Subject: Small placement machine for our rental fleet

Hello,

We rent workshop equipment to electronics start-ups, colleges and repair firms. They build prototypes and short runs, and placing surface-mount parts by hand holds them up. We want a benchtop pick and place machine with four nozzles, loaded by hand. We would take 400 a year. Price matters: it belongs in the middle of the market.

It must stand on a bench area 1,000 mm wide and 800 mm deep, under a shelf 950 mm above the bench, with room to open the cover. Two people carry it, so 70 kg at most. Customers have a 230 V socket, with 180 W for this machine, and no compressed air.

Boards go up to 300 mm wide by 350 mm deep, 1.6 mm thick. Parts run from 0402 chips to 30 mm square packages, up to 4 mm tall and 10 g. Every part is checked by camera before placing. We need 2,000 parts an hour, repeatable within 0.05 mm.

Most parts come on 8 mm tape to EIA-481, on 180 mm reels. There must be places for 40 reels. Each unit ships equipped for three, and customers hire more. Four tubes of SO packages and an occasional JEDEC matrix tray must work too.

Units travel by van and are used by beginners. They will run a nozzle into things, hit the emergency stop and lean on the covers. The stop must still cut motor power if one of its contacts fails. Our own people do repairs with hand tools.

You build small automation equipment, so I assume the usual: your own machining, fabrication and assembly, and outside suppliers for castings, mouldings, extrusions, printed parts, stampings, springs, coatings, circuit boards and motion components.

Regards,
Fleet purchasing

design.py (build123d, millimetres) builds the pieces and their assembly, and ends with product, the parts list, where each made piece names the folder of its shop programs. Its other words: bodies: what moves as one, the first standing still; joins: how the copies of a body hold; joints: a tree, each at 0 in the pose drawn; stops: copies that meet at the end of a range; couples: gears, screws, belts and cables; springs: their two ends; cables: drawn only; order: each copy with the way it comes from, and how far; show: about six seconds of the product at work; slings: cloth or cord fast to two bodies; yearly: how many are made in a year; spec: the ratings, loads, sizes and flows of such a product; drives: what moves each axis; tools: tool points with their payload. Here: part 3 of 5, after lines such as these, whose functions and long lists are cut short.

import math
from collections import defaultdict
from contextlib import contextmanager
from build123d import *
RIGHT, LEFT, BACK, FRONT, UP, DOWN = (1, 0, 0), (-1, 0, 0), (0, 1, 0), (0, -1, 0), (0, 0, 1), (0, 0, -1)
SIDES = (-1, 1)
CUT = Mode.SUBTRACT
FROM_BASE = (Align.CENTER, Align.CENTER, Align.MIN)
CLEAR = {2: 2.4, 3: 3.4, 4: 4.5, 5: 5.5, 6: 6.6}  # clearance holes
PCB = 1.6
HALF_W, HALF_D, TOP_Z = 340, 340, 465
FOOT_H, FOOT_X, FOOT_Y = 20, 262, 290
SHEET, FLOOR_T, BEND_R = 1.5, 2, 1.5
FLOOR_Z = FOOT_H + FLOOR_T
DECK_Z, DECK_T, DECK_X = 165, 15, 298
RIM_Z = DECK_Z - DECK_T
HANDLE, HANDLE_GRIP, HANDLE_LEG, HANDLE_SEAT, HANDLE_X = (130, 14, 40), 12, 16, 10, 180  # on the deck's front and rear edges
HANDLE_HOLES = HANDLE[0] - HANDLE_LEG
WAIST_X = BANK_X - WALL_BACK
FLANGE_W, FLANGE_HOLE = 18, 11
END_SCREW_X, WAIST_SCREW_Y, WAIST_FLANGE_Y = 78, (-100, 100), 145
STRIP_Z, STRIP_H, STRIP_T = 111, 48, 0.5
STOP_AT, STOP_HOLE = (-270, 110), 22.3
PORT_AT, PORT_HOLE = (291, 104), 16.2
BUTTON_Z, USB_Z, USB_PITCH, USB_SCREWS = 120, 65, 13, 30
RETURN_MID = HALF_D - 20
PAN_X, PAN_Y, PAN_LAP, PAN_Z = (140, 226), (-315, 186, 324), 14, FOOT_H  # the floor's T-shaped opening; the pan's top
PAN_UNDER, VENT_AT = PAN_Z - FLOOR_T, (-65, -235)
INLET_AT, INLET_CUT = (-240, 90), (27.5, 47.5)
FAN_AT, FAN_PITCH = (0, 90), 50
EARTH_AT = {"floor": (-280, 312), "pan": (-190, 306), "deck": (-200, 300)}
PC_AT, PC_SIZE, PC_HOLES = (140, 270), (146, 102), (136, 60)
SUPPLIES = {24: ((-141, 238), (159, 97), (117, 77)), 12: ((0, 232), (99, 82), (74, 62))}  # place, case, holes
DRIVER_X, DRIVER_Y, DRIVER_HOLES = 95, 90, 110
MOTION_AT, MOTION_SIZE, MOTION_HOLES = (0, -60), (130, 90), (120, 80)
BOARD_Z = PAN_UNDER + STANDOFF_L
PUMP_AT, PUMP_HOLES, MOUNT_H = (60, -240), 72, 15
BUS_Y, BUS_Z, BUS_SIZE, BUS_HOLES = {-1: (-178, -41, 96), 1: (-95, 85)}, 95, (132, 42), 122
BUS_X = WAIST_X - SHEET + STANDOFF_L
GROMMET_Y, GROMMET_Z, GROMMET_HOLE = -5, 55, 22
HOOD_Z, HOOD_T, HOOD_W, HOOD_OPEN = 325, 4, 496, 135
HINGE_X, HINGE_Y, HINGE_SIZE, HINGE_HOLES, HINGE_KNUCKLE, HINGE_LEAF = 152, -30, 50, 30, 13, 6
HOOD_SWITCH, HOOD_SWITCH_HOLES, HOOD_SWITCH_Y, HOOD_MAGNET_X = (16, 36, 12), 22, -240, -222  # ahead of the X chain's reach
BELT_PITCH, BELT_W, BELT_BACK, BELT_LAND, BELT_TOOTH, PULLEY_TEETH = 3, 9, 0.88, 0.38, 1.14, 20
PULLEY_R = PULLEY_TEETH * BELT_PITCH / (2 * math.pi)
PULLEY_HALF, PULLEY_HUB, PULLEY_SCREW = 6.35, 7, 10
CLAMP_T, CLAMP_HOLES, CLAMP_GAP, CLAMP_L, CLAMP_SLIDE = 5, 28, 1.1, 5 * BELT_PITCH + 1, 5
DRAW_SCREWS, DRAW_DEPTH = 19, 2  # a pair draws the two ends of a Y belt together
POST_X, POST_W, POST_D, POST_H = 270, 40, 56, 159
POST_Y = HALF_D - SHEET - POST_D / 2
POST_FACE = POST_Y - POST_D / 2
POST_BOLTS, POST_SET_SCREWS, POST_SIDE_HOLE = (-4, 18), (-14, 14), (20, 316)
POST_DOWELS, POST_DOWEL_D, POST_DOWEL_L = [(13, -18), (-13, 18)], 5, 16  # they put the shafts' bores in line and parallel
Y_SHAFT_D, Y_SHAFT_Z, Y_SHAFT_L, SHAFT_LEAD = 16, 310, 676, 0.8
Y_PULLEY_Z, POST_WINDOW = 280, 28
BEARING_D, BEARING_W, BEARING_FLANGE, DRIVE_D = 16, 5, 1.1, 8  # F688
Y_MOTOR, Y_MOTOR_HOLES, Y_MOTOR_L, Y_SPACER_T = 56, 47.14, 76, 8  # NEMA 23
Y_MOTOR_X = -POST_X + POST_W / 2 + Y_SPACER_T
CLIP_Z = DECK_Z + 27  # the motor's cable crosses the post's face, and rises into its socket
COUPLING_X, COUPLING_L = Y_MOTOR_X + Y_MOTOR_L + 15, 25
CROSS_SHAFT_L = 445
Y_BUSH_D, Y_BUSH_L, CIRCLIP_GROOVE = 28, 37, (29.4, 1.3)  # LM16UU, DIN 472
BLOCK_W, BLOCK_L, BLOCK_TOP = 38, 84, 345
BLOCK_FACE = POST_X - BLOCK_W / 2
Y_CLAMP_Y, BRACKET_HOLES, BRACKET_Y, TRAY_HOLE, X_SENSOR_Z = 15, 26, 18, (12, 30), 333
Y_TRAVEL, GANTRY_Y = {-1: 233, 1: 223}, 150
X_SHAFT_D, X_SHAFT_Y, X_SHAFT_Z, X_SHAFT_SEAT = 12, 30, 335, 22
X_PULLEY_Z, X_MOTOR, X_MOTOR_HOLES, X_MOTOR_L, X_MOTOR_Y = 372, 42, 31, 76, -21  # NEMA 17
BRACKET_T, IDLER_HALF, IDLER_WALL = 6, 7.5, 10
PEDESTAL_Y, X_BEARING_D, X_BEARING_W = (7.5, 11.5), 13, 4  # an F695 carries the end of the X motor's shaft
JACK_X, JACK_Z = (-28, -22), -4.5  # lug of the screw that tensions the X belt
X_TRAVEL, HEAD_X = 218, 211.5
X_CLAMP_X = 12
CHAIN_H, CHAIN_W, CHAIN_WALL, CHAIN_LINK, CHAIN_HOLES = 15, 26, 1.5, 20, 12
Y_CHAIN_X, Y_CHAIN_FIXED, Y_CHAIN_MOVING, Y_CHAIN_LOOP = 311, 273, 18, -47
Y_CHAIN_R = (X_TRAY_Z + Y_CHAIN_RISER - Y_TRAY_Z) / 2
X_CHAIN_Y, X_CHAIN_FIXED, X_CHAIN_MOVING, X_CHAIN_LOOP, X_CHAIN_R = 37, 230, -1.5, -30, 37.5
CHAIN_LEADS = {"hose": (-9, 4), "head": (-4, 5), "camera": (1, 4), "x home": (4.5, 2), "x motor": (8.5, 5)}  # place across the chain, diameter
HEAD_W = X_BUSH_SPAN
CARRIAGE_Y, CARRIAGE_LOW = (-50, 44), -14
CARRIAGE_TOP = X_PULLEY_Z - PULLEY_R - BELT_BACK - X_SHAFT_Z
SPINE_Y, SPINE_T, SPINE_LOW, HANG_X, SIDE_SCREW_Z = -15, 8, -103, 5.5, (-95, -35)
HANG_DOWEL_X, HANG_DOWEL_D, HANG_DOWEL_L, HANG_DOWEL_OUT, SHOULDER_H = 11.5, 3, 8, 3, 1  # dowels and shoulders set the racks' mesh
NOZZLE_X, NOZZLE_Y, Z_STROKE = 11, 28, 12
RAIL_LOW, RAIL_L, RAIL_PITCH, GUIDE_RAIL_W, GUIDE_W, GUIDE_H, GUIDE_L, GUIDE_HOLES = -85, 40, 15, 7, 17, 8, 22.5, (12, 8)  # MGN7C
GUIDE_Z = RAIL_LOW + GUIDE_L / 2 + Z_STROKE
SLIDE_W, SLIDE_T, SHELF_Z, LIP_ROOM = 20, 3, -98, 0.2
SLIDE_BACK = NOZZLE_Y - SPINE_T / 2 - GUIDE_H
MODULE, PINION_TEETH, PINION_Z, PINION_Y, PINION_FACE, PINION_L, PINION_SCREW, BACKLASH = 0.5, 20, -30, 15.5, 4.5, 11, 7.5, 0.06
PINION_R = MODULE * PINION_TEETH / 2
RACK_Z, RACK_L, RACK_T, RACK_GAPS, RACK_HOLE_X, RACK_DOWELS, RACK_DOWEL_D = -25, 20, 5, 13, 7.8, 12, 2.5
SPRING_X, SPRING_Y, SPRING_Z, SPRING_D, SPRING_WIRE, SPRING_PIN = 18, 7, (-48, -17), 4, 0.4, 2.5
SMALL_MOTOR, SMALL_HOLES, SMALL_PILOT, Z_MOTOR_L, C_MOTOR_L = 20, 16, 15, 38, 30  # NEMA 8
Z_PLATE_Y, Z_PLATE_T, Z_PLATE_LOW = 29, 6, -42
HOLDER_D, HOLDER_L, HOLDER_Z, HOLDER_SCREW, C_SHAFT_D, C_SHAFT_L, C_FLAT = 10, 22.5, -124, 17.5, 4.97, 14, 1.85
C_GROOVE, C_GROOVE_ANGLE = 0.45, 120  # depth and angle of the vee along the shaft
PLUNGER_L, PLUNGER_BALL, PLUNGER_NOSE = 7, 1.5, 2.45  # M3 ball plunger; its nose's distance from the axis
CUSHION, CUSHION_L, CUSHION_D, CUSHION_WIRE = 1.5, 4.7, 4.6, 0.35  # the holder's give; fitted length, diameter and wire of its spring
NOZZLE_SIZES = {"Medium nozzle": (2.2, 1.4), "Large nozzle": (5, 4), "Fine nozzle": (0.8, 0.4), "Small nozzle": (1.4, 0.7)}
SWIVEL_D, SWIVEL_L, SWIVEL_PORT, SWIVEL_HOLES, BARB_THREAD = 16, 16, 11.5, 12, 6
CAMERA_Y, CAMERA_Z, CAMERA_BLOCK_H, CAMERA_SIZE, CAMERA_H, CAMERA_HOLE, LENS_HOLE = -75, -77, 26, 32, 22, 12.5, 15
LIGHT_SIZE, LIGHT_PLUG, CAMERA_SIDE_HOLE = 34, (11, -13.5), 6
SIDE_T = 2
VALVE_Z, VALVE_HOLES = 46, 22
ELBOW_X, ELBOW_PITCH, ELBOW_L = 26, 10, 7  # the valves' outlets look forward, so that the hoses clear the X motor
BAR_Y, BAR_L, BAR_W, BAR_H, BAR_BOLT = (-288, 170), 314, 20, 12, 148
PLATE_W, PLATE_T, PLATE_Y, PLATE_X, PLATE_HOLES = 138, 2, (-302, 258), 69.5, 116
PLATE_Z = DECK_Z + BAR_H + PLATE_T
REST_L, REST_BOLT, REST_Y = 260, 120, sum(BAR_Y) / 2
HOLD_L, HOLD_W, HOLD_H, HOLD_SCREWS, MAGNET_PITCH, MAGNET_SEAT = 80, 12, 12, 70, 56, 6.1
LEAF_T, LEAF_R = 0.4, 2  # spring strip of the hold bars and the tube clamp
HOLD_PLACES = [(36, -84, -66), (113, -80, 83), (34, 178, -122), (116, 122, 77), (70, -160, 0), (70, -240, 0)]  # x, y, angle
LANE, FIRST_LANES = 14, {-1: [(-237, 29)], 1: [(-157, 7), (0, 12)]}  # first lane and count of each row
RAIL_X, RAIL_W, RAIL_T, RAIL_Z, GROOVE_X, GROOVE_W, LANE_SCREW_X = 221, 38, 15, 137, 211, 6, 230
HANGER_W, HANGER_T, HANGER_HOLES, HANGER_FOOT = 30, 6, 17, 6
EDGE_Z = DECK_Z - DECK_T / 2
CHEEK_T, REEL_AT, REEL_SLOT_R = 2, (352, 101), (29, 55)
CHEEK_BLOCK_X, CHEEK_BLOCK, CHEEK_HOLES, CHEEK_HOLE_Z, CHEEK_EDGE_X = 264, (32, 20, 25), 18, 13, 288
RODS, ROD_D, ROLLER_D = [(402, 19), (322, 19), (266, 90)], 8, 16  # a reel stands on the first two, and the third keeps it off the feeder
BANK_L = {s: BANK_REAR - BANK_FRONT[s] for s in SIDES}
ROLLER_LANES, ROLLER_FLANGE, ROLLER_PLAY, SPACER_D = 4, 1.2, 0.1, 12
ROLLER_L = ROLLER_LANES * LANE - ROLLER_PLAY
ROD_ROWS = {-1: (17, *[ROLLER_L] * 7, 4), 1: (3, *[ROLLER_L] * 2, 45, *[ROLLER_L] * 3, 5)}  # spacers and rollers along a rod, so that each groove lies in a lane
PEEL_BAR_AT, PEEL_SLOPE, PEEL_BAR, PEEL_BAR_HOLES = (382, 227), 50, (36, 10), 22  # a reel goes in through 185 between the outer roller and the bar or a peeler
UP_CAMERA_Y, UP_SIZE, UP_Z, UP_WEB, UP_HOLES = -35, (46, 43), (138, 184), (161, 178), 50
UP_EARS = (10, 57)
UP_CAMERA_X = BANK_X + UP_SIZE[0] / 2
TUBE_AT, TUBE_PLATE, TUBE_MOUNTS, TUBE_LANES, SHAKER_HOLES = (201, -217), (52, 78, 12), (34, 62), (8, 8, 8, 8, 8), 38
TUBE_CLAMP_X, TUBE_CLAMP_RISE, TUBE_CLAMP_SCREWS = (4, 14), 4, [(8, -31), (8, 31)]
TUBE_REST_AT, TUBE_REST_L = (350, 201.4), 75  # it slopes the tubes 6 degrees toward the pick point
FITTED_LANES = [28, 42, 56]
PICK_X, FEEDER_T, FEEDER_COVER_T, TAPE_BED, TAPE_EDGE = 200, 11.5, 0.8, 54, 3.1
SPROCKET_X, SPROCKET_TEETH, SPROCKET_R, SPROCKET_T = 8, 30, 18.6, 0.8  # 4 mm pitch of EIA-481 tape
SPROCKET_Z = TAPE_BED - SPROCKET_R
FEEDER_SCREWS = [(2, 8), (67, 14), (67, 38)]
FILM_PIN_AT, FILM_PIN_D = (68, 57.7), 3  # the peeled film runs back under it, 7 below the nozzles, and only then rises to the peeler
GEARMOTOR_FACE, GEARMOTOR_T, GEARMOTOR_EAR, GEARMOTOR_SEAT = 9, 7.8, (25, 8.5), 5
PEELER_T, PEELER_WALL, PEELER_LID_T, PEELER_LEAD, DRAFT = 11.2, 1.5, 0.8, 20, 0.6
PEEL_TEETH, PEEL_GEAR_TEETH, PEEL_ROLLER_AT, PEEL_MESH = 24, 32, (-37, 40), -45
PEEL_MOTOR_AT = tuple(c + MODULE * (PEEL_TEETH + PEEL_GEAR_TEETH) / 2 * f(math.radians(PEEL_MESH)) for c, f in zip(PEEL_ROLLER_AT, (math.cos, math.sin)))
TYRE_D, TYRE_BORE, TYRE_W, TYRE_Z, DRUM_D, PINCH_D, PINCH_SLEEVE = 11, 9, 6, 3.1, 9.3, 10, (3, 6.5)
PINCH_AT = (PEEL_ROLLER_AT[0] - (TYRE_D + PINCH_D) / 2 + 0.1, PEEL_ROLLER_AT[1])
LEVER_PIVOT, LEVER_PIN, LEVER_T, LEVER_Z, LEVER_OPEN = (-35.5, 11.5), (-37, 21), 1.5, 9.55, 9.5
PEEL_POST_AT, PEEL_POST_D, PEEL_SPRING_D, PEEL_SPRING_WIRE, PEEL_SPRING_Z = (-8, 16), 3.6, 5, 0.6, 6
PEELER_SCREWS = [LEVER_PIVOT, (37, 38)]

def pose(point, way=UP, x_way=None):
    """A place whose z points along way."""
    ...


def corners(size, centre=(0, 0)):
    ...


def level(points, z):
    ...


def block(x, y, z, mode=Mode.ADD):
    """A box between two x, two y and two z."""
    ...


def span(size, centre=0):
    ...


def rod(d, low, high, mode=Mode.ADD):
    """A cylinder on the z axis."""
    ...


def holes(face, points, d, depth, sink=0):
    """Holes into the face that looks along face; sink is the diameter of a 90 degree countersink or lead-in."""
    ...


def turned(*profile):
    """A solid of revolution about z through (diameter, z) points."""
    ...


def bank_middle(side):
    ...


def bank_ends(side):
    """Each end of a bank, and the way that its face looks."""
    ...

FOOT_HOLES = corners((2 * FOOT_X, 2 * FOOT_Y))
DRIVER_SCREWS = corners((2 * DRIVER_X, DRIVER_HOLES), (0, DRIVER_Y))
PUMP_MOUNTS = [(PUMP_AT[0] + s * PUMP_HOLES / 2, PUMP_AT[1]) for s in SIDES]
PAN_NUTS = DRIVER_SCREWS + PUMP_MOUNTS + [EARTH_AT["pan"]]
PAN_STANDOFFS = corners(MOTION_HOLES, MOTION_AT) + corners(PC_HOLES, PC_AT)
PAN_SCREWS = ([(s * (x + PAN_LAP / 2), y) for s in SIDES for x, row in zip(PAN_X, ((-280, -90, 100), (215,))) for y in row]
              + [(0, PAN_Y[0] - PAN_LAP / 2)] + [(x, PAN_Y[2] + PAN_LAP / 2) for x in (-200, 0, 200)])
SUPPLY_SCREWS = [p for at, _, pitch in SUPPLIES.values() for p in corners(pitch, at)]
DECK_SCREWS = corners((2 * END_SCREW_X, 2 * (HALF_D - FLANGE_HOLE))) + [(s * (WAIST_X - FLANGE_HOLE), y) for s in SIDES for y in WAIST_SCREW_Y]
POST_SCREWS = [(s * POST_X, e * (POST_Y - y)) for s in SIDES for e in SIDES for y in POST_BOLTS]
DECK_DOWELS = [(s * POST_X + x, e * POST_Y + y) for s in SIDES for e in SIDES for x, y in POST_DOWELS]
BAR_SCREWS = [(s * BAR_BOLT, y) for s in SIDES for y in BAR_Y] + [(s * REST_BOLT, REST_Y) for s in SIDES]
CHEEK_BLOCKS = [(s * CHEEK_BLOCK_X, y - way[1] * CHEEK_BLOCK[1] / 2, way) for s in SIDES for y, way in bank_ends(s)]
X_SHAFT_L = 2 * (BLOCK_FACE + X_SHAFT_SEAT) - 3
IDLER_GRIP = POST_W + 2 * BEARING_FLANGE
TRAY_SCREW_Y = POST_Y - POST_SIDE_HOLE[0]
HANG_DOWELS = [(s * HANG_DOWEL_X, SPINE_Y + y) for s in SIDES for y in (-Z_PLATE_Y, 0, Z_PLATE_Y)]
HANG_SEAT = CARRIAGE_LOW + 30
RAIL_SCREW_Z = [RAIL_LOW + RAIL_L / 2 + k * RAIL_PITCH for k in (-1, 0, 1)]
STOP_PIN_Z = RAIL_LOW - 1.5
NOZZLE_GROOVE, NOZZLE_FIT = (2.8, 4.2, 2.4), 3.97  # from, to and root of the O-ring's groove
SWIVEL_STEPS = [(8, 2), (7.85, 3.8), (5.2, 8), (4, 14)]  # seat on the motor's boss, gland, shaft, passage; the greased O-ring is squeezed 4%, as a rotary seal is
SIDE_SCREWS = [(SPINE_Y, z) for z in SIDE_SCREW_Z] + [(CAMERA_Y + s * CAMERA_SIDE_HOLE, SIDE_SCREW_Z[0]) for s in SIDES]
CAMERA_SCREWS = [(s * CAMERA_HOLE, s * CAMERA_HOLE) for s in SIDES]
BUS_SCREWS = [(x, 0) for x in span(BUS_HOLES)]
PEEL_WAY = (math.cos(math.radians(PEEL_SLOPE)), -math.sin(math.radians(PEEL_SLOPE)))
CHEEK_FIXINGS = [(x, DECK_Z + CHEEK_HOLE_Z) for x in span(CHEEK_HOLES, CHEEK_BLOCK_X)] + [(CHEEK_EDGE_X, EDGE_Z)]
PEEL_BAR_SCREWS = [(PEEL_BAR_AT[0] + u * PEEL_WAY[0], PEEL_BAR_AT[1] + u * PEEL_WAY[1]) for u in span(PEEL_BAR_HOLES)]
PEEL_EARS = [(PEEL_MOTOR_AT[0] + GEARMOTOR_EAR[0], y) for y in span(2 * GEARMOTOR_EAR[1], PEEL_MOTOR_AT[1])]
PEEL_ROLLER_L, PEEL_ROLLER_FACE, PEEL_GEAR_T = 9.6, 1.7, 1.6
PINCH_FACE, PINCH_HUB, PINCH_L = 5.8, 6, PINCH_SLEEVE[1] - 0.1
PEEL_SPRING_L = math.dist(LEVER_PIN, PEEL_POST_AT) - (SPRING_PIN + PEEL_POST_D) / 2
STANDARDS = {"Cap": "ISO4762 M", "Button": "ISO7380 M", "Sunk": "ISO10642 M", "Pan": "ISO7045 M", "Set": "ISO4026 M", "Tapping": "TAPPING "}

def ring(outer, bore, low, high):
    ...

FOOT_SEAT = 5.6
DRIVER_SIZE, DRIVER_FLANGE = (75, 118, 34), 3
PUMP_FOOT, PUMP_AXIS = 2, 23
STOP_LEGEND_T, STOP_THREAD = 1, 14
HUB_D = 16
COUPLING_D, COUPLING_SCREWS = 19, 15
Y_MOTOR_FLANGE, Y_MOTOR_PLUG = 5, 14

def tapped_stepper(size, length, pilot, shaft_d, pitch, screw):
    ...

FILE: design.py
def make_x_motor():
    return tapped_stepper(X_MOTOR, X_MOTOR_L, 21.95, 5, X_MOTOR_HOLES, 3)


def make_z_motor():
    return tapped_stepper(SMALL_MOTOR, Z_MOTOR_L, SMALL_PILOT - 0.05, 4, SMALL_HOLES, 2)


def make_c_motor():
    with BuildPart() as motor:
        add(tapped_stepper(SMALL_MOTOR, C_MOTOR_L, SMALL_PILOT - 0.05, 5, SMALL_HOLES, 2))
        add(ring(SWIVEL_STEPS[0][0] - 0.05, 5.06, -C_MOTOR_L - SWIVEL_STEPS[0][1], -C_MOTOR_L))
        holes(DOWN, [(0, y, -C_MOTOR_L) for y in span(SWIVEL_HOLES)], 2, 5)
    return motor.part


def rotor(d, back, front, bore=0):
    return ring(d, bore, -back, front)


def make_c_shaft():
    screw_z, rise = SHELF_Z - HOLDER_Z - HOLDER_SCREW, 2 / math.tan(math.radians(C_GROOVE_ANGLE / 2))
    root = C_GROOVE - C_SHAFT_D / 2
    with BuildPart() as hollow:
        add(rotor(C_SHAFT_D, C_MOTOR_L + 7, C_SHAFT_L, 2.5))
        block(span(5), (C_FLAT, 3), span(2 + CUSHION, screw_z - CUSHION / 2), CUT)
        with BuildSketch(Plane.XY.offset(screw_z - CUSHION / 2)):
            Polygon((0, root), (-2, root - rise), (2, root - rise), align=None)
        extrude(amount=(2 * PLUNGER_BALL + CUSHION) / 2, both=True, mode=CUT)
    return hollow.part


PLUNGER_CENTRE = C_SHAFT_D / 2 - C_GROOVE + PLUNGER_BALL / 2 / math.sin(math.radians(C_GROOVE_ANGLE / 2))  # the ball, pressed in 0.1, bears with 1.9 N


def make_plunger():
    """The nose is on z = 0 and the slotted end above it."""
    with BuildPart() as plunger:
        rod(3, 0, PLUNGER_L)
        chamfer(plunger.edges().filter_by(GeomType.CIRCLE), 0.25)
        rod(PLUNGER_BALL + 0.04, 0, 0.6 * PLUNGER_L, CUT)
        block(span(3), span(0.4), (PLUNGER_L - 0.5, PLUNGER_L), CUT)
    return plunger.part


def make_plunger_ball():
    with BuildPart() as ball:
        with Locations((0, 0, PLUNGER_CENTRE - PLUNGER_NOSE)):
            Sphere(PLUNGER_BALL / 2)
    return ball.part


RAIL_SEAT = 2.5


def make_guide_rail():
    """It lies on z = 0, along y."""
    points = [(0, k * RAIL_PITCH, 4.8) for k in (-1, 0, 1)]
    with BuildPart() as rail:
        Box(GUIDE_RAIL_W, RAIL_L, 4.8, align=FROM_BASE)
        for s in SIDES:
            block(span(1, s * GUIDE_RAIL_W / 2), span(RAIL_L), (2.8, 3.8), CUT)
        holes(UP, points, CLEAR[2], 4.8)
        holes(UP, points, 4.2, 4.8 - RAIL_SEAT)
    return rail.part


def make_guide_block():
    with BuildPart() as guide:
        block(span(GUIDE_W), span(GUIDE_L), (1.5, GUIDE_H))
        block(span(GUIDE_RAIL_W + 0.06), span(GUIDE_L), (0, 4.9), CUT)
        for s in SIDES:
            block(span(0.94, s * GUIDE_RAIL_W / 2), span(GUIDE_L), (2.83, 3.77))
        holes(UP, [(*p, GUIDE_H) for p in corners(GUIDE_HOLES)], 2, 3)
    return guide.part


def cable_chain(lower, upper, r, leads):
    """Sold with its leads laid in, between a comb in each end link. The loop looks to -x; the origin is under its middle, on the tray."""
    middle = r + CHAIN_H / 2

    def band(depth):
        with BuildSketch() as side:
            with Locations((lower, middle)):
                SlotCenterToCenter(2 * lower, 2 * r + depth)
                SlotCenterToCenter(2 * lower, 2 * r - depth, mode=CUT)
            for length, half in ((lower, Align.MAX), (upper, Align.MIN)):
                with Locations((length, middle)):
                    Rectangle(3 * lower, 2 * middle + 1, align=(Align.MIN, half), mode=CUT)
        return Plane.XZ * side.sketch

    inside = CHAIN_W - 2 * CHAIN_WALL
    links = [Pos(x, 0, middle + s * r) for s, length in ((-1, lower), (1, upper)) for x in range(CHAIN_LINK // 2, int(length) - CHAIN_LINK - 5, CHAIN_LINK)]
    links += [Pos(0, 0, middle) * Rot(0, -a, 0) * Pos(0, 0, r) for a in range(15, 180, 30)]
    with BuildPart() as chain:
        extrude(band(CHAIN_H), CHAIN_W / 2, both=True)
        extrude(band(CHAIN_H - 2 * CHAIN_WALL), inside / 2, both=True, mode=CUT)
        with Locations(*links):
            Box(9, inside, CHAIN_H + 4, mode=CUT)  # between the cross bars
        with Locations(*[link * Rot(90, 0, 0) for link in links]):
            Cylinder(2, CHAIN_W, mode=CUT)  # pivots
        for length, floor in ((lower, 0), (upper, 2 * r)):
            block((length - CHAIN_LINK, length), span(inside), (floor + CHAIN_WALL, floor + CHAIN_H), CUT)
            holes(UP, [(length - CHAIN_LINK / 2, y, floor + CHAIN_WALL) for y in span(CHAIN_HOLES)], CLEAR[3], CHAIN_WALL)
            block(span(1, length - CHAIN_LINK - 0.5), span(CHAIN_W), (floor, floor + CHAIN_H))
        with BuildLine(Plane.XZ) as way:
            Line((lower - CHAIN_LINK, middle - r), (0, middle - r))
            ThreePointArc((0, middle - r), (-r, middle), (0, middle + r))
            Line((0, middle + r), (upper - CHAIN_LINK, middle + r))
        for y, d in leads:
            with BuildSketch(Plane.YZ.offset(lower - CHAIN_LINK)):
                with Locations((y, middle - r)):
                    Circle(d / 2)
                    Circle(d / 2 - 0.75, mode=CUT)
            sweep(path=way.line)
    return chain.part


def make_y_chain():
    return cable_chain(Y_CHAIN_FIXED - Y_CHAIN_LOOP, GANTRY_Y + Y_CHAIN_MOVING - Y_CHAIN_LOOP, Y_CHAIN_R, CHAIN_LEADS.values())


def make_x_chain():
    return cable_chain(X_CHAIN_FIXED - X_CHAIN_LOOP, HEAD_X + X_CHAIN_MOVING - X_CHAIN_LOOP, X_CHAIN_R, list(CHAIN_LEADS.values())[:3])


# Bought units: sensing, vacuum, feeders and hood

SENSOR_T, Z_SENSOR_T, CAMERA_TAP, MANIFOLD_T, SHAKER_FLANGE = 8, 4, 9, 8, 2


def make_home_sensor():
    with BuildPart() as sensor:
        block((-5, 27), span(20), (0, SENSOR_T))
        rod(CLEAR[3], 0, SENSOR_T, CUT)
    return sensor.part


def make_hood_switch():
    """Its magnet has the same case."""
    with BuildPart() as switch:
        Box(*HOOD_SWITCH, align=FROM_BASE)
        holes(DOWN, [(0, y, 0) for y in span(HOOD_SWITCH_HOLES)], 3, 8)
    return switch.part


def make_z_sensor():
    with BuildPart() as sensor:
        block(span(2 * NOZZLE_X + 10), span(Z_PLATE_T), (0, Z_SENSOR_T))
        rod(CLEAR[2], 0, Z_SENSOR_T, CUT)
    return sensor.part


def make_camera():
    with BuildPart() as camera:
        block(span(CAMERA_SIZE), span(CAMERA_SIZE), (-CAMERA_H, 0))
        fillet(camera.edges().filter_by(Axis.Z), 3)
        rod(LENS_HOLE - 1, 0, 18)
        rod(9, 16, 18, CUT)
        holes(UP, [(*p, 0) for p in CAMERA_SCREWS], 3, CAMERA_TAP)
    return camera.part


def make_glass():
    return Box(LIGHT_SIZE + 8, LIGHT_SIZE + 8, 1.1, align=FROM_BASE)


def make_barb():
    return turned((1.5, -BARB_THREAD), (3, -BARB_THREAD), (3, 0), (5, 0), (5, 2), (2.6, 2), (2.6, 4), (3.2, 4), (2.4, 7), (1.5, 7))

def make_valves():
    """Each outlet has an elbow barb."""
    with BuildPart() as valves:
        block(span(40), span(18), (0, MANIFOLD_T))
        for k in range(4):
            block(span(9.4, 10 * k - 15), (9, 30), (0, 13))
        for y in span(ELBOW_PITCH):
            block(span(2 * ELBOW_X + 5), span(5, y), span(5, MANIFOLD_T / 2))
        with Locations(*level(corners((2 * ELBOW_X, ELBOW_PITCH)), MANIFOLD_T / 2)):
            rod(2.6, 0, ELBOW_L)
        holes(UP, [(x, 0, MANIFOLD_T) for x in span(VALVE_HOLES)], CLEAR[3], MANIFOLD_T)
    return valves.part


def make_shaker():
    with BuildPart() as shaker:
        Box(14, SHAKER_HOLES + 8, SHAKER_FLANGE, align=FROM_BASE)
        with Locations(pose((0, 0, 7), BACK)):
            rod(12, *span(28))
        holes(UP, [(0, y, SHAKER_FLANGE) for y in span(SHAKER_HOLES)], CLEAR[3], SHAKER_FLANGE)
    return shaker.part


EAR_T, WHEEL_Z = 1, GEARMOTOR_FACE + 0.2


def make_gear_motor():
    low = GEARMOTOR_FACE - GEARMOTOR_T
    with BuildPart() as motor:
        block((-6, 34), span(12), (low, GEARMOTOR_FACE))
        fillet(motor.edges().filter_by(Axis.Z), 2)
        with BuildSketch(Plane.XY.offset(GEARMOTOR_SEAT)):
            with Locations((GEARMOTOR_EAR[0], 0)):
                SlotCenterToCenter(2 * GEARMOTOR_EAR[1], 5, rotation=90)
        extrude(amount=EAR_T)
        holes(UP, [(GEARMOTOR_EAR[0], y, GEARMOTOR_SEAT + EAR_T) for y in span(2 * GEARMOTOR_EAR[1])], CLEAR[2], EAR_T)
        rod(3.06, low + 1, GEARMOTOR_FACE, CUT)
    return motor.part


def make_gear_motor_shaft():
    with BuildPart() as output:
        rod(3, GEARMOTOR_FACE - GEARMOTOR_T + 1.1, WHEEL_Z + PEEL_GEAR_T)
        block((1, 2), span(3), (WHEEL_Z, WHEEL_Z + PEEL_GEAR_T), CUT)
    return output.part


def hinge_leaf(side):
    """The pin is the x axis; the leaf lies toward side * y, and has the outer knuckles if it is the fixed one."""
    r, half = HINGE_KNUCKLE / 2, HINGE_SIZE / 2
    with BuildPart() as leaf:
        block(span(HINGE_SIZE), (0, side * half), (-r, HINGE_LEAF - r))
        fillet(leaf.edges().filter_by(Axis.Z).group_by(Axis.Y)[-1 if side > 0 else 0], 4)
        with Locations(pose((0, 0, 0), RIGHT)):
            rod(HINGE_KNUCKLE, -half, half)
        if side > 0:
            with BuildSketch(Plane.YZ):  # lugs that end the opening
                Circle(r + 2.5)
                for angle in (0, -HOOD_OPEN):
                    with Locations(Rot(0, 0, angle) * Pos(0, HINGE_LEAF - r)):
                        Rectangle(40, 20, align=(Align.CENTER, Align.MIN), mode=Mode.INTERSECT)
            extrude(amount=half, both=True)
        with Locations(pose((0, 0, 0), RIGHT)):
            for low, high in [span(half + 0.1)] if side > 0 else [(-half, -half / 2), (half / 2, half)]:
                rod(HINGE_KNUCKLE + 1, low, high, CUT)
            rod(5, -half, half, Mode.ADD if side > 0 else CUT)
        holes(UP, [(x, side * HINGE_HOLES / 2, HINGE_LEAF - r) for x in span(HINGE_HOLES)], 5, HINGE_LEAF)
    return leaf.part


# Putting it together: each call places copies and adds a step to the order.
# Set screws, and the screws of gantry, head, pump and shaker, take thread locker; the hose barbs take sealant.
# "glue" on a bearing ring, sprocket or gear is retaining compound.

PLACES, SCREWS, BODIES, JOINS, ORDER = defaultdict(list), {}, defaultdict(list, frame=[]), [], []
BENCH = {"frame": Location(), "body": "frame", "steps": ORDER}
HERE, HALF_TURN = Location(), Rot(0, 0, 180)


@contextmanager
def working(**changes):
    before = dict(BENCH)
    BENCH.update(changes)
    yield
    BENCH.update(before)


def within(frame, **changes):
    return working(frame=BENCH["frame"] * frame, **changes)


def spot(point, frame=None):
    return [round(v, 3) for v in ((frame or BENCH["frame"]) * Pos(*point)).position]


def heading(way, frame=None):
    frame = frame or BENCH["frame"]
    return [round(v, 4) + 0 for v in (frame * Pos(*way)).position - frame.position]


def place(name, places, body=None):
    names = []
    for where in places if isinstance(places, list) else [places]:
        PLACES[name].append(BENCH["frame"] * where)
        names.append(f"{name}-{len(PLACES[name])}")
    BODIES[body or BENCH["body"]] += names
    return names


def step(names, way=UP, travel=60, **how):
    if "path" in how:
        how["path"] = [heading(move) for move in how["path"]]
    BENCH["steps"].append({"put": names, **(how or {"from": heading(way), "travel": travel})})
    return names


def put(name, places, way=UP, travel=60, body=None, **how):
    return step(place(name, places, body), way, travel, **how)


def fit(name, way, points, travel=30, x_way=None, body=None, **how):
    """Copies whose z looks along way, and which come from there."""
    return put(name, [pose(p, way, x_way) for p in points], way, travel, body, **how)


def screw(kind, d, length, way, points, body=None, travel=20, **how):
    """Screws with their seats on points and their heads toward way."""
    size = f"{d}x{length}"
    name = f"{kind} screw {'' if kind == 'Tapping' else 'M'}{size}"
    SCREWS[name] = (kind, d, length, STANDARDS[kind] + size)
    return fit(name, way, points, length + travel, body=body, **how)


def join(names, other, how):
    JOINS.extend([name, other, how] for name in names)
    return names


@contextmanager
def group(name, way=UP, travel=60, **how):
    """What is built aside, and then goes in as one."""
    steps = []
    with working(steps=steps):
        yield
    BENCH["steps"].append({"group": name, "steps": steps})
    step(["@" + name], way, travel, **how)


def turn(side):
    """What is drawn for the right or the front stands turned half round on the other side."""
    return HERE if side > 0 else HALF_TURN


SIDE_NAMES = {-1: "Left", 1: "Right"}


def bus_place(side, y):
    return pose((side * BUS_X, y, BUS_Z), (side, 0, 0), (0, side, 0))


def build_base():
    floor, = put("Base floor", HERE)
    join(fit("Clinch nut M6", UP, level(FOOT_HOLES, FLOOR_Z)) + fit("Clinch nut M4", UP, level(PAN_SCREWS, FLOOR_Z)), floor, "press")
    join(fit("Clinch nut M4", DOWN, [(*EARTH_AT["floor"], FOOT_H)], 10), floor, "press")
    walls, panels = {}, {}
    bus_screws = lambda s, x: [(s * x, y + u, BUS_Z) for y in BUS_Y[s] for u, _ in BUS_SCREWS]
    for s in SIDES:
        with group(f"{SIDE_NAMES[s].lower()} wall", UP, 150):
            walls[s], = join(put(f"{SIDE_NAMES[s]} wall", HERE), floor, "weld")
            join(fit("Clinch nut M4", DOWN, [(s * (WAIST_X - FLANGE_HOLE), y, RIM_Z - SHEET) for y in WAIST_SCREW_Y], 140), walls[s], "press")
            join(fit("Clinch standoff", (s, 0, 0), bus_screws(s, WAIST_X - SHEET)), walls[s], "press")
    for name, e in (("Front panel", -1), ("Rear panel", 1)):
        with group(name.lower(), (0, e, 0)):
            panels[e], = join(put(name, turn(-e)), floor, "weld")
            join(fit("Clinch nut M4", DOWN, [(s * END_SCREW_X, e * (HALF_D - FLANGE_HOLE), RIM_Z - SHEET) for s in SIDES], 140), panels[e], "press")
        join(list(walls.values()), panels[e], "weld")
    for s in SIDES:  # after the powder coat
        out = (s, 0, 0)
        join(fit("Grommet", out, [(s * WAIST_X, GROMMET_Y, GROMMET_Z)]), walls[s], "snap")
        put("Bus board", [bus_place(s, y) for y in BUS_Y[s]], out)
        screw("Button", 3, 6, out, bus_screws(s, BUS_X + PCB))
    put("Foot", [Pos(p) for p in level(FOOT_HOLES, FOOT_H)], DOWN)
    screw("Cap", 6, 12, DOWN, level(FOOT_HOLES, FOOT_H - FOOT_SEAT))
    join(fit("Front strip", FRONT, [(0, -HALF_D, STRIP_Z)]), panels[-1], "glue")
    return panels


def fit_controls():
    face, inside = -HALF_D - STRIP_T, SHEET - HALF_D
    stop, port = (lambda y, at=at: [(at[0], y, at[1])] for at in (STOP_AT, PORT_AT))
    fit("Stop legend", FRONT, stop(face))
    fit("Stop button", FRONT, stop(face - STOP_LEGEND_T))
    fit("Stop mushroom", FRONT, stop(face - STOP_LEGEND_T))
    fit("Stop contacts", BACK, stop(inside))
    fit("Conveyor port", FRONT, port(face))
    fit("Panel nut", BACK, port(inside))
    fit("Port cap", FRONT, port(face))
    put("USB socket", [pose((HALF_W - SHEET, y, USB_Z), RIGHT) for y in span(USB_PITCH, -RETURN_MID)], path=[(-3, 0, 0), (0, 0, 130)])
    screw("Button", 3, 6, RIGHT, [(HALF_W, y, z) for y, z in corners((USB_PITCH, USB_SCREWS), (-RETURN_MID, USB_Z))])
    fit("Power button", RIGHT, [(HALF_W, -RETURN_MID, BUTTON_Z)])
    fit("Power button face", RIGHT, [(HALF_W, -RETURN_MID, BUTTON_Z)])
    fit("Panel nut", LEFT, [(HALF_W - SHEET, -RETURN_MID, BUTTON_Z)], 26)


def earth(point, way):
    """A lug under a screw of its own, on a masked spot."""
    with within(pose(point, way)):
        put("Earth lug", HERE, UP, 40)
        put("Toothed washer", Pos(0, 0, 0.8), UP, 40)
        screw("Button", 4, 6, UP, [(0, 0, 1.3)])


def fit_electrics(rear_panel):
    earth((*EARTH_AT["floor"], FLOOR_Z), UP)
    join(fit("Mains inlet", BACK, [(INLET_AT[0], HALF_D, INLET_AT[1])], 50), rear_panel, "snap")
    fit("Fan", FRONT, [(FAN_AT[0], HALF_D - SHEET, FAN_AT[1])])
    screw("Button", 4, 10, BACK, [(x, HALF_D, z) for x, z in corners((FAN_PITCH, FAN_PITCH), FAN_AT)])


def fit_pan():
    """It closes the base last, once the harness has been plugged in."""
    with group("electrics", DOWN, 100):
        pan, = put("Electrics pan", HERE)
        join(fit("Clinch nut M4", DOWN, level(PAN_NUTS, PAN_UNDER)) + fit("Clinch standoff", UP, level(PAN_STANDOFFS, PAN_UNDER)), pan, "press")
        earth((*EARTH_AT["pan"], PAN_Z), UP)
        for volts, (at, _, _) in SUPPLIES.items():
            put(f"Supply {volts} V", Pos(*at, PAN_Z) * turn(1 if volts == 24 else -1))
        screw("Button", 3, 6, DOWN, level(SUPPLY_SCREWS, PAN_UNDER))
        put("Computer", Pos(*PC_AT, BOARD_Z))
        put("Motion board", Pos(*MOTION_AT, BOARD_Z))
        screw("Button", 3, 6, UP, level(PAN_STANDOFFS, BOARD_Z + PCB))
        put("Driver", [Pos(s * DRIVER_X, DRIVER_Y, PAN_Z) * turn(-s) for s in SIDES])
        screw("Button", 4, 8, UP, level(DRIVER_SCREWS, PAN_Z + DRIVER_FLANGE))
        fit("Rubber mount", UP, level(PUMP_MOUNTS, PAN_Z))
        put("Vacuum pump", Pos(*PUMP_AT, PAN_Z + MOUNT_H))
        screw("Button", 4, 8, UP, level(PUMP_MOUNTS, PAN_Z + MOUNT_H + PUMP_FOOT))
    screw("Button", 4, 8, DOWN, level(PAN_SCREWS, PAN_UNDER))


def fit_deck():
    with group("deck", UP, 170):
        deck, = put("Deck", Pos(0, 0, DECK_Z))
        join(fit("Post dowel", UP, level(DECK_DOWELS, DECK_Z - POST_DOWEL_L / 2)), deck, "press")
        for s in SIDES:
            for e in SIDES:
                put("Motor post" if (s, e) == (-1, 1) else "Post", Pos(s * POST_X, e * POST_Y, DECK_Z) * turn(-e))
        screw("Cap", 6, 30, DOWN, level(POST_SCREWS, RIM_Z))
        join(put("Cable clip", pose((-POST_X, POST_FACE, CLIP_Z), FRONT, UP), FRONT), "Motor post-1", "glue")
        earth((*EARTH_AT["deck"], RIM_Z), DOWN)
        for s in SIDES:
            with group(f"{SIDE_NAMES[s].lower()} feeder rail"):
                put(f"{SIDE_NAMES[s]} rail", Pos(s * RAIL_X, bank_middle(s), RAIL_Z) * turn(s))
                for y, way in bank_ends(s):
                    middle = y + way[1] * HANGER_T / 2
                    put("Rail hanger", Pos(s * RAIL_X, middle, RAIL_Z) * turn(way[1]))
                    screw("Cap", 3, 20, DOWN, [(x, middle, RAIL_Z - RAIL_T) for x in span(HANGER_FOOT, s * RAIL_X)])
            for y, way in bank_ends(s):
                screw("Sunk", 4, 16, way, [(x, y + way[1] * HANGER_T, EDGE_Z) for x in span(HANGER_HOLES, s * RAIL_X)])
        with within(Pos(UP_CAMERA_X, UP_CAMERA_Y, UP_Z[1])):
            with group("up camera"):
                housing, = put("Up camera housing", HERE)
                put("Camera", Pos(0, 0, UP_WEB[0] - UP_Z[1]), DOWN)
                put("Light board", Pos(0, 0, UP_WEB[1] - UP_Z[1]))
                screw("Button", 3, 25, UP, level(CAMERA_SCREWS, UP_WEB[1] - UP_Z[1] + PCB))
                join(put("Camera glass", HERE), housing, "glue")
            screw("Cap", 3, 20, RIGHT, [(UP_EARS[0] - UP_SIZE[0] / 2, y, EDGE_Z - UP_Z[1]) for y in span(UP_HOLES)])
    screw("Button", 4, 20, UP, level(DECK_SCREWS, DECK_Z))
    for e in SIDES:
        fit("Handle", (0, e, 0), [(s * HANDLE_X, e * HALF_D, EDGE_Z) for s in SIDES])
        screw("Cap", 5, 25, (0, e, 0), [(x, e * (HALF_D + HANDLE_SEAT), EDGE_Z) for s in SIDES for x in span(HANDLE_HOLES, s * HANDLE_X)])


def fit_board_support():
    put("Plate bar", [Pos(0, y, DECK_Z) for y in BAR_Y])
    put("Plate rest", Pos(0, REST_Y, DECK_Z))
    screw("Sunk", 5, 20, UP, level(BAR_SCREWS, DECK_Z + BAR_H))
    plates = put("Board plate", [Pos(s * PLATE_X, 0, PLATE_Z) for s in SIDES])
    screw("Button", 3, 8, UP, [(x, y, PLATE_Z) for s in SIDES for x in span(PLATE_HOLES, s * PLATE_X) for y in BAR_Y])
    for k, (x, y, angle) in enumerate(HOLD_PLACES, 1):
        with within(Pos(x, y, PLATE_Z) * Rot(0, 0, angle)), group(f"hold bar {k}"):
            bar, = put("Hold bar", HERE)
            join(join(put("Magnet", [Pos(u, 0) for u in span(MAGNET_PITCH)], DOWN), bar, "glue"), plates[1], "magnet")
            put("Hold leaf", Pos(0, 0, HOLD_H))
            screw("Button", 3, 6, UP, [(u, 0, HOLD_H + LEAF_T) for u in span(HOLD_SCREWS)])
    with within(Pos(*TUBE_AT, DECK_Z + MOUNT_H)):
        fit("Rubber mount", UP, level(corners(TUBE_MOUNTS), -MOUNT_H))
        with group("tube feeder"):
            put("Tube plate", HERE)
            fit("Shaker", DOWN, [(0, 0, 0)])
            screw("Button", 3, 6, DOWN, [(0, y, -SHAKER_FLANGE) for y in span(SHAKER_HOLES)])
        screw("Sunk", 4, 16, UP, level(corners(TUBE_MOUNTS), TUBE_PLATE[2]))
        fit("Clamp spacer", UP, level(TUBE_CLAMP_SCREWS, TUBE_PLATE[2]))
        put("Tube clamp", Pos(0, 0, TUBE_PLATE[2] + TUBE_CLAMP_RISE))
        screw("Button", 3, 10, UP, level(TUBE_CLAMP_SCREWS, TUBE_PLATE[2] + TUBE_CLAMP_RISE + LEAF_T))


def peel_frame(side, y):
    return pose((side * PEEL_BAR_AT[0], y, PEEL_BAR_AT[1]), (0, -side, 0), (side * PEEL_WAY[0], 0, PEEL_WAY[1]))


def feeder_frame(lane):
    return pose((PICK_X, lane + LANE / 2, RAIL_Z), FRONT)


def thread_rods(s):
    length, row = BANK_L[s] - 2 * CHEEK_T, ROD_ROWS[s]
    along = [sum(row[:k]) + (k + 1) * ROLLER_PLAY + size / 2 - length / 2 for k, size in enumerate(row)]
    for y, size in sorted((bank_middle(s) + s * u, size) for u, size in zip(along, row)):
        put("Reel roller" if size == ROLLER_L else f"Rod spacer {size}", [pose((s * x, y, z), (0, s, 0)) for x, z in RODS], BACK, length)


def fit_reel_frame(s):
    name, middle = SIDE_NAMES[s], bank_middle(s)
    with group(f"{name.lower()} reel frame", (s, 0, 0), 220):
        for y, way in bank_ends(s):
            by_tubes, out = s > 0 and way == BACK, (0, -way[1], 0)
            put("Tube cheek" if by_tubes else "Cheek", pose((s * REEL_AT[0], y + way[1] * CHEEK_T / 2, REEL_AT[1]), (0, -s, 0), (s, 0, 0)), out)
            if by_tubes:
                fit("Tube rest", out, [(TUBE_REST_AT[0], y, TUBE_REST_AT[1])])
                screw("Button", 4, 10, way, [(TUBE_REST_AT[0], y + CHEEK_T, TUBE_REST_AT[1])])
            if way == BACK:
                fit(f"{name} reel rod", BACK, [(s * x, middle, z) for x, z in RODS])
                put(f"{name} peeler bar", peel_frame(s, middle), BACK)
                thread_rods(s)
            screw("Button", 4, 10, out, [(s * x, y, z) for x, z in RODS])
            screw("Cap", 4, 10, out, [(s * x, y, z) for x, z in PEEL_BAR_SCREWS])
    for y, way in bank_ends(s):
        screw("Button", 4, 10, way, [(s * x, y + way[1] * CHEEK_T, z) for x, z in CHEEK_FIXINGS])


def gear_motor(at, body):
    return step(place("Gear motor", Pos(*at)) + place("Gear motor shaft", Pos(*at), body))


def fit_feeder(k):
    with group(f"feeder {k}", BACK, 70):
        body, = put("Feeder body", HERE)
        join(fit("Film pin", UP, [(*FILM_PIN_AT, 0)]), body, "press")
        _, output = gear_motor((SPROCKET_X, SPROCKET_Z), f"sprocket {k}")
        screw("Pan", 2, 5, UP, [(SPROCKET_X + GEARMOTOR_EAR[0], y, GEARMOTOR_SEAT + EAR_T) for y in span(2 * GEARMOTOR_EAR[1], SPROCKET_Z)])
        join(put("Sprocket", Pos(SPROCKET_X, SPROCKET_Z, WHEEL_Z), body=f"sprocket {k}"), output, "glue")
        with group(f"feeder cover {k}", BACK):
            cover, = put("Feeder cover", Pos(0, 0, FEEDER_T))
            join(put("Tape leaf", HERE, FRONT), cover, "weld")
        screw("Pan", 2, 5, UP, level(FEEDER_SCREWS, FEEDER_T + FEEDER_COVER_T))
    screw("Cap", 3, 20, FRONT, [(LANE_SCREW_X - PICK_X, -RAIL_T, LANE / 2)])


PEEL_SPRING_WAY = (Vector(PEEL_POST_AT) - Vector(LEVER_PIN)).normalized()
PEEL_SPRING_ENDS = [Vector(*LEVER_PIN, PEEL_SPRING_Z) + PEEL_SPRING_WAY * (SPRING_PIN / 2 + u) for u in (0, PEEL_SPRING_L)]


def fit_peeler(k):
    sleeve_z = LEVER_Z - PINCH_SLEEVE[1]
    with group(f"peeler {k}", BACK):
        put("Peeler shell", HERE)
        _, output = gear_motor(PEEL_MOTOR_AT, f"peel gear {k}")
        screw("Tapping", 2.2, 6, UP, level(PEEL_EARS, GEARMOTOR_SEAT + EAR_T))
        put("Peel spring", pose(PEEL_SPRING_ENDS[0], PEEL_SPRING_WAY, UP))
        with working(body=f"peel lever {k}"), group(f"peel lever {k}"):
            lever, = put("Peel lever", Pos(0, 0, LEVER_Z))
            join(fit("Lever pin", DOWN, [(*LEVER_PIN, LEVER_Z + LEVER_T)]), lever, "press")
            put("Pinch sleeve", Pos(*PINCH_AT, sleeve_z), DOWN)
            put("Pinch roller", Pos(*PINCH_AT, (sleeve_z + LEVER_Z - PINCH_L) / 2), DOWN, body=f"pinch roller {k}")
            screw("Pan", 2, 8, DOWN, [(*PINCH_AT, sleeve_z)])
        with working(body=f"peel roller {k}"), group(f"peel roller {k}"):
            roller, = put("Peel roller", Pos(*PEEL_ROLLER_AT, WHEEL_Z + PEEL_ROLLER_FACE) * Rot(180, 0, 180 / PEEL_TEETH))
            join(put("Peel tyre", Pos(*PEEL_ROLLER_AT, TYRE_Z), DOWN), roller, "press")
        join(put("Peel gear", Pos(*PEEL_MOTOR_AT, WHEEL_Z), body=f"peel gear {k}"), output, "glue")
        put("Peeler lid", Pos(0, 0, PEELER_T))
        screw("Tapping", 2.2, 6.5, UP, level(PEELER_SCREWS, PEELER_T + PEELER_LID_T))
    screw("Tapping", 2.9, 16, FRONT, [(0, -PEEL_BAR[1] / 2, LANE / 2)])


def fit_banks():
    for x, y, way in CHEEK_BLOCKS:
        put("Cheek block", Pos(x, y, DECK_Z) * turn(way[1]))
        screw("Cap", 5, 30, UP, [(x, y, DECK_Z + CHEEK_BLOCK[2] - 5.5)])
    for s in SIDES:
        fit_reel_frame(s)
    for k, lane in enumerate(FITTED_LANES, 1):
        with within(feeder_frame(lane)):
            fit_feeder(k)
        with within(peel_frame(1, lane + LANE / 2)):
            fit_peeler(k)


GANTRY, HEAD = Pos(0, GANTRY_Y, 0), Pos(HEAD_X, GANTRY_Y, X_SHAFT_Z)
NOZZLES = {1: (-1, -1), 2: (1, -1), 3: (-1, 1), 4: (1, 1)}  # side and row


def unit_frame(k):
    """On the axis of a nozzle, with +y toward the spine."""
    s, row = NOZZLES[k]
    return Pos(s * NOZZLE_X, SPINE_Y + row * NOZZLE_Y, 0) * turn(-row)


def outward(k):
    return -NOZZLES[k][0] * NOZZLES[k][1]


def build_nozzle_unit(k):
    out, face, lift, spin = outward(k), SLIDE_BACK - SLIDE_T, f"slide {k}", f"spindle {k}"
    motor, spun = pose((0, 0, SHELF_Z), DOWN), Rot(0, 0, out * 45)  # the spindle stands turned, so that a key reaches both sides of the holder
    top = SHELF_Z + C_MOTOR_L
    with working(body=lift):
        with group(f"nozzle unit {k}", path=[(0, -8, 0), (0, 0, -HANG_DOWEL_OUT - 1), (0, -52, 0)]):
            slide, = put("Z slide", HERE)
            with group(f"rack {k}", FRONT):
                rack, = put("Rack", Pos(out * PINION_R, face - RACK_T / 2, RACK_Z) * turn(out))
                join(fit("Rack dowel", BACK, [(out * RACK_HOLE_X, face - RACK_T, z) for z in span(RACK_DOWELS, RACK_Z)]), rack, "press")
            screw("Pan", 2, 8, BACK, [(out * RACK_HOLE_X, SLIDE_BACK, RACK_Z)])
            join(fit("Slide pin", BACK, [(out * (SPRING_X - NOZZLE_X), face, SPRING_Z[0])]), slide, "press")
        screw("Pan", 2, 5, FRONT, [(x, face, z) for x, z in corners(GUIDE_HOLES, (0, GUIDE_Z))])
        with group(f"turning motor {k}", path=[(0, 0, 16), (0, -40, 0)]):
            step(place("C motor", motor) + place("C motor shaft", spun * motor, spin))
            with group(f"swivel {k}"):
                put("Swivel cap", Pos(0, 0, top) * turn(out))
                put("Swivel seal", Pos(0, 0, top + (SWIVEL_STEPS[0][1] + SWIVEL_STEPS[1][1]) / 2), DOWN)
                fit("Hose barb", (out, 0, 0), [(out * SWIVEL_D / 2, 0, top + SWIVEL_PORT)])
            screw("Cap", 2, 20, UP, [(0, y, top + SWIVEL_L) for y in span(SWIVEL_HOLES)])
        screw("Pan", 2, 6, DOWN, level(corners((SMALL_HOLES, SMALL_HOLES)), SHELF_Z - SLIDE_T))
    with within(spun, body=f"holder {k}"):
        with group(f"holder {k}", DOWN):
            holder, = put("Nozzle holder", Pos(0, 0, HOLDER_Z) * Rot(0, 0, -90))
            put("Cushion spring", Pos(0, 0, SHELF_Z - C_SHAFT_L - CUSHION_L))
        screw("Cap", 2, 3, FRONT, [(0, -HOLDER_D / 2, HOLDER_Z + HOLDER_SCREW)])
        plunger = pose((0, PLUNGER_NOSE, HOLDER_Z + HOLDER_SCREW), BACK)
        step(place("Ball plunger", plunger) + place("Plunger ball", plunger), BACK, 10)
        with group(f"nozzle {k}", DOWN, 30):
            put(list(NOZZLE_SIZES)[k - 1], Pos(0, 0, HOLDER_Z))
            join(put("Nozzle seal", Pos(0, 0, HOLDER_Z + sum(NOZZLE_GROOVE[:2]) / 2)), holder, "press")
    put("Return spring", Pos(out * (SPRING_X - NOZZLE_X), NOZZLE_Y - SPRING_Y, SPRING_Z[0] + SPRING_PIN / 2), (out, 0, 0))


def fit_z_motors(row):
    plate_y = NOZZLE_Y - Z_PLATE_Y
    mesh = (RACK_Z - PINION_Z) / PINION_R
    with group(f"{'front' if row < 0 else 'rear'} lift motors", (0, row, 0)):
        put("Z motor plate", Pos(0, SPINE_Y + row * Z_PLATE_Y) * turn(-row))
        fit("Z home sensor", DOWN, [(0, SPINE_Y + row * Z_PLATE_Y, Z_PLATE_LOW)])
        screw("Pan", 2, 8, DOWN, [(0, SPINE_Y + row * Z_PLATE_Y, Z_PLATE_LOW - Z_SENSOR_T)])
        for k in (k for k in NOZZLES if NOZZLES[k][1] == row):
            with within(unit_frame(k)):
                motor = pose((0, plate_y - Z_PLATE_T / 2, PINION_Z), BACK)
                step(place("Z motor", motor) + place("Z motor shaft", motor, f"pinion {k}"), FRONT)
                screw("Pan", 2, 8, BACK, [(x, plate_y + Z_PLATE_T / 2, z) for x, z in corners((SMALL_HOLES, SMALL_HOLES), (0, PINION_Z))])
                with within(pose((0, NOZZLE_Y - PINION_Y, PINION_Z), FRONT, (outward(k) * math.cos(mesh), 0, math.sin(mesh))), body=f"pinion {k}"):
                    put("Pinion", HERE, DOWN)
                    screw("Set", 2.5, 3, RIGHT, [(5, 0, PINION_SCREW)])
    screw("Cap", 3, 35, UP, [(s * HANG_X, SPINE_Y + row * Z_PLATE_Y, HANG_SEAT) for s in SIDES])


def build_head():
    carriage, = put("Carriage", HERE)
    join(fit("Hang dowel", DOWN, level(HANG_DOWELS, CARRIAGE_LOW + HANG_DOWEL_L - HANG_DOWEL_OUT)), carriage, "press")
    for e in SIDES:
        bush, = fit("X bush", RIGHT, [(0, e * X_SHAFT_Y, 0)], 70)
        for s in SIDES:
            join(fit("X circlip", (s, 0, 0), [(s * HEAD_W / 2, e * X_SHAFT_Y, 0)], x_way=DOWN), bush, "snap")
    with group("spine", DOWN):
        spine, = put("Spine", Pos(0, SPINE_Y))
        join(fit("Stop pin", BACK, [(s * NOZZLE_X, SPINE_Y - 10, STOP_PIN_Z) for s in SIDES]), spine, "press")
        for k in NOZZLES:
            with within(unit_frame(k)):
                face = NOZZLE_Y - SPINE_T / 2
                fit("Guide rail", FRONT, [(0, face, RAIL_LOW + RAIL_L / 2)])
                screw("Cap", 2, 6, FRONT, [(0, face - RAIL_SEAT, z) for z in RAIL_SCREW_Z])
                put("Guide block", pose((0, face, GUIDE_Z), FRONT), UP, 70, f"slide {k}")
        join(fit("Spring pin", BACK, [(s * SPRING_X, SPINE_Y - 9, SPRING_Z[1]) for s in SIDES]), spine, "press")
    screw("Cap", 3, 35, UP, [(s * HANG_X, SPINE_Y, HANG_SEAT) for s in SIDES])
    for k in NOZZLES:
        with within(unit_frame(k)):
            build_nozzle_unit(k)
    for row in SIDES:
        fit_z_motors(row)
    for s in SIDES:
        put("Head side", pose((s * (HEAD_W + SIDE_T) / 2, 0, 0), RIGHT), (s, 0, 0))
        screw("Button", 3, 8, (s, 0, 0), [(s * (HEAD_W / 2 + SIDE_T), y, z) for y, z in SIDE_SCREWS[:2]])
    with within(Pos(0, CAMERA_Y, CAMERA_Z)), group("down camera", FRONT):
        put("Camera block", HERE)
        put("Camera", pose((0, 0, 0), DOWN))
        with within(pose((0, 0, -CAMERA_BLOCK_H), DOWN)):
            put("Light board", HERE)
            screw("Button", 3, 35, UP, level(CAMERA_SCREWS, PCB))
    for s in SIDES:
        screw("Button", 3, 8, (s, 0, 0), [(s * (HEAD_W / 2 + SIDE_T), y, z) for y, z in SIDE_SCREWS[2:]])

def fit_end_block(s):
    with within(Pos(s * POST_X, 0, Y_SHAFT_Z) * turn(s)), group(f"{SIDE_NAMES[s].lower()} end block", RIGHT):
        end, = put("End block", HERE)
        for e in SIDES:
            fit("Y bush", (0, e, 0), [(0, 0, 0)], 60)
            fit("Y circlip", (0, e, 0), [(0, e * (Y_BUSH_L + 0.05), 0)])
            join(fit("Rear buffer" if e == s else "Front buffer", (0, e, 0), [(0, e * BLOCK_L / 2, 0)]), end, "press")


def fit_gantry():
    with within(GANTRY, body="gantry"), group("gantry", UP, 200):
        fit_end_block(1)
        _, front = put("X shaft", [pose((0, -s * X_SHAFT_Y, X_SHAFT_Z), RIGHT) for s in SIDES], LEFT)
        for s in SIDES[::-1]:
            join(put("X buffer", pose((s * BLOCK_FACE, -X_SHAFT_Y, X_SHAFT_Z), (-s, 0, 0)), LEFT, X_SHAFT_L), front, "press")
            if s > 0:
                with working(frame=HEAD, body="head"), group("head", LEFT, X_SHAFT_L):
                    build_head()
        fit_end_block(-1)
        for e in SIDES:
            screw("Set", 4, 6, (0, e, 0), [(s * (POST_X - 9), e * BLOCK_L / 2, X_SHAFT_Z) for s in SIDES])
        fit("Home sensor", RIGHT, [(-BLOCK_FACE, -10, X_SENSOR_Z)])
        screw("Button", 3, 12, RIGHT, [(SENSOR_T - BLOCK_FACE, -10, X_SENSOR_Z)])
    fit("Y shaft", FRONT, [(s * POST_X, 0, Y_SHAFT_Z) for s in SIDES], Y_SHAFT_L + 20)
    screw("Set", 5, 6, UP, [(s * POST_X, e * POST_Y + y, DECK_Z + POST_H) for s in SIDES for e in SIDES for y in POST_SET_SCREWS])
    sensor = (-POST_X - POST_W / 2, -TRAY_SCREW_Y, POST_SIDE_HOLE[1])
    fit("Home sensor", LEFT, [sensor])
    screw("Button", 3, 12, LEFT, [(sensor[0] - SENSOR_T, *sensor[1:])])


def bearing(side, post, body):
    where = pose((side * POST_W / 2, 0, 0), (side, 0, 0))
    outer, inner = step(place("Bearing outer ring", where) + place("Bearing inner ring", where, body), (side, 0, 0), 20)
    join([outer], post, "press")
    return inner


def fit_y_motor():
    """Its shaft ends in the post's outer bearing."""
    face = Y_MOTOR_X + POST_X
    fit("Motor spacer", RIGHT, [(POST_W / 2, 0, 0)])
    _, output = step(place("Y motor", pose((face, 0, 0), LEFT)) + place("Y motor shaft", pose((face, 0, 0), LEFT), "y drive"), RIGHT)
    screw("Cap", 4, 20, RIGHT, [(face + Y_MOTOR_FLANGE, *p) for p in corners((Y_MOTOR_HOLES, Y_MOTOR_HOLES))], travel=Y_MOTOR_L)
    fit("Coupling", RIGHT, [(COUPLING_X + POST_X, 0, 0)], 40, UP, "y drive")
    return output


def belt_clamps(places, way, aside):
    put("Belt clamp", places, path=[[3 * v for v in way], [60 * v for v in aside]])
    screw("Cap", 3, 12, way, [spot((0, y, -CLAMP_T), where) for where in places for y in span(CLAMP_HOLES)], path=[[32 * v for v in way], [60 * v for v in aside]])


def fit_y_drive():
    """Each pulley lies in its post's window, with the hub toward the middle."""
    for (s, e), post in {(-1, -1): "Post-1", (1, -1): "Post-2", (-1, 1): "Motor post-1", (1, 1): "Post-3"}.items():
        body = "y drive" if e > 0 else f"{SIDE_NAMES[s].lower()} y idler"
        with within(Pos(s * POST_X, e * POST_Y, Y_PULLEY_Z)):
            driven = (s, e) == (-1, 1)
            rings = [bearing(side, post, body) for side in ([s] if driven else SIDES)]
            put("Y pulley", pose((0, 0, 0), (-s, 0, 0), (0, e, 0)), (0, e, 0), body=body)
            if driven:
                join(rings, fit_y_motor(), "glue")
            elif e > 0:
                join(rings, *fit("Cross shaft", RIGHT, [(COUPLING_X + 1 + CROSS_SHAFT_L / 2 - POST_X, 0, 0)], CROSS_SHAFT_L + 20, body=body), "glue")
            else:
                join(rings, *put("Idler shaft", pose((-s * IDLER_GRIP / 2, 0, 0), (s, 0, 0)), (-s, 0, 0), body=body), "glue")
                put("E-clip", pose((s * (IDLER_GRIP / 2 + 0.1), 0, 0), (s, 0, 0), DOWN), UP, 20, body)
            screw("Set", 4, 4, (0, e, 0), [(-s * PULLEY_SCREW, e * HUB_D / 2, 0)], body)
    screw("Set", 4, 5, UP, [(x, POST_Y, Y_PULLEY_Z + DRIVE_D / 2 + 5) for x in span(COUPLING_SCREWS, COUPLING_X)], "y drive")
    for s in SIDES:
        put("Y belt", pose((s * POST_X, 0, Y_PULLEY_Z), RIGHT), in_place="threaded")
        with within(GANTRY, body="gantry"):
            land = Y_PULLEY_Z + PULLEY_R - BELT_LAND
            belt_clamps([pose((s * POST_X, e * Y_CLAMP_Y, land), UP, (0, -e, 0)) for e in SIDES], DOWN, (s, 0, 0))
            for e in SIDES:
                screw("Cap", 3, 40, (0, e, 0), [(s * POST_X + e * DRAW_SCREWS / 2, e * (Y_CLAMP_Y + CLAMP_L / 2), land - DRAW_DEPTH)])


def fit_x_drive():
    with within(GANTRY, body="gantry"):
        with within(Pos(POST_X, 0, X_PULLEY_Z)), group("x motor"):
            bracket, = put("X motor bracket", Pos(0, 0, BLOCK_TOP - X_PULLEY_Z))
            motor, outboard = (pose((0, y, 0), BACK) for y in (X_MOTOR_Y, PEDESTAL_Y[1]))
            outer, inner = step(place("X bearing outer ring", outboard) + place("X bearing inner ring", outboard, "x drive"), BACK, 20)
            join([outer], bracket, "press")
            put("X pulley", pose((0, 0, 0), FRONT, UP), body="x drive")
            _, output = step(place("X motor", motor) + place("X motor shaft", motor, "x drive"), FRONT)
            join([inner], output, "glue")
            screw("Cap", 3, 10, BACK, [(x, X_MOTOR_Y + BRACKET_T, z) for x, z in corners((X_MOTOR_HOLES, X_MOTOR_HOLES))])
            screw("Set", 4, 5, UP, [(0, -PULLEY_SCREW, 7.5)], "x drive")
        screw("Cap", 4, 16, UP, [(x, BRACKET_Y, BLOCK_TOP + BRACKET_T) for x in span(BRACKET_HOLES, POST_X)])
        put("Idler bracket", Pos(-POST_X, 0, BLOCK_TOP))
        with within(pose((-POST_X, 0, X_PULLEY_Z), FRONT)):
            step(place("Idler sleeve", HERE) + place("Idler wheel", HERE, "x idler"))
            screw("Cap", 5, 25, UP, [(0, 0, IDLER_HALF)])
        put("X belt", pose((0, 0, X_PULLEY_Z), FRONT), in_place="threaded")
    with within(HEAD, body="head"):
        belt_clamps([pose((s * X_CLAMP_X, 0, CARRIAGE_TOP + BELT_BACK + BELT_LAND), DOWN) for s in SIDES], UP, FRONT)
    with within(GANTRY * Pos(-POST_X, 0, BLOCK_TOP), body="gantry"):  # the belt is tensioned, and then the bracket is locked
        screw("Cap", 4, 12, LEFT, [(-BLOCK_W / 2 - 12, 0, JACK_Z)])
        screw("Cap", 4, 16, UP, [(x, -BRACKET_Y, BRACKET_T) for x in span(BRACKET_HOLES)])
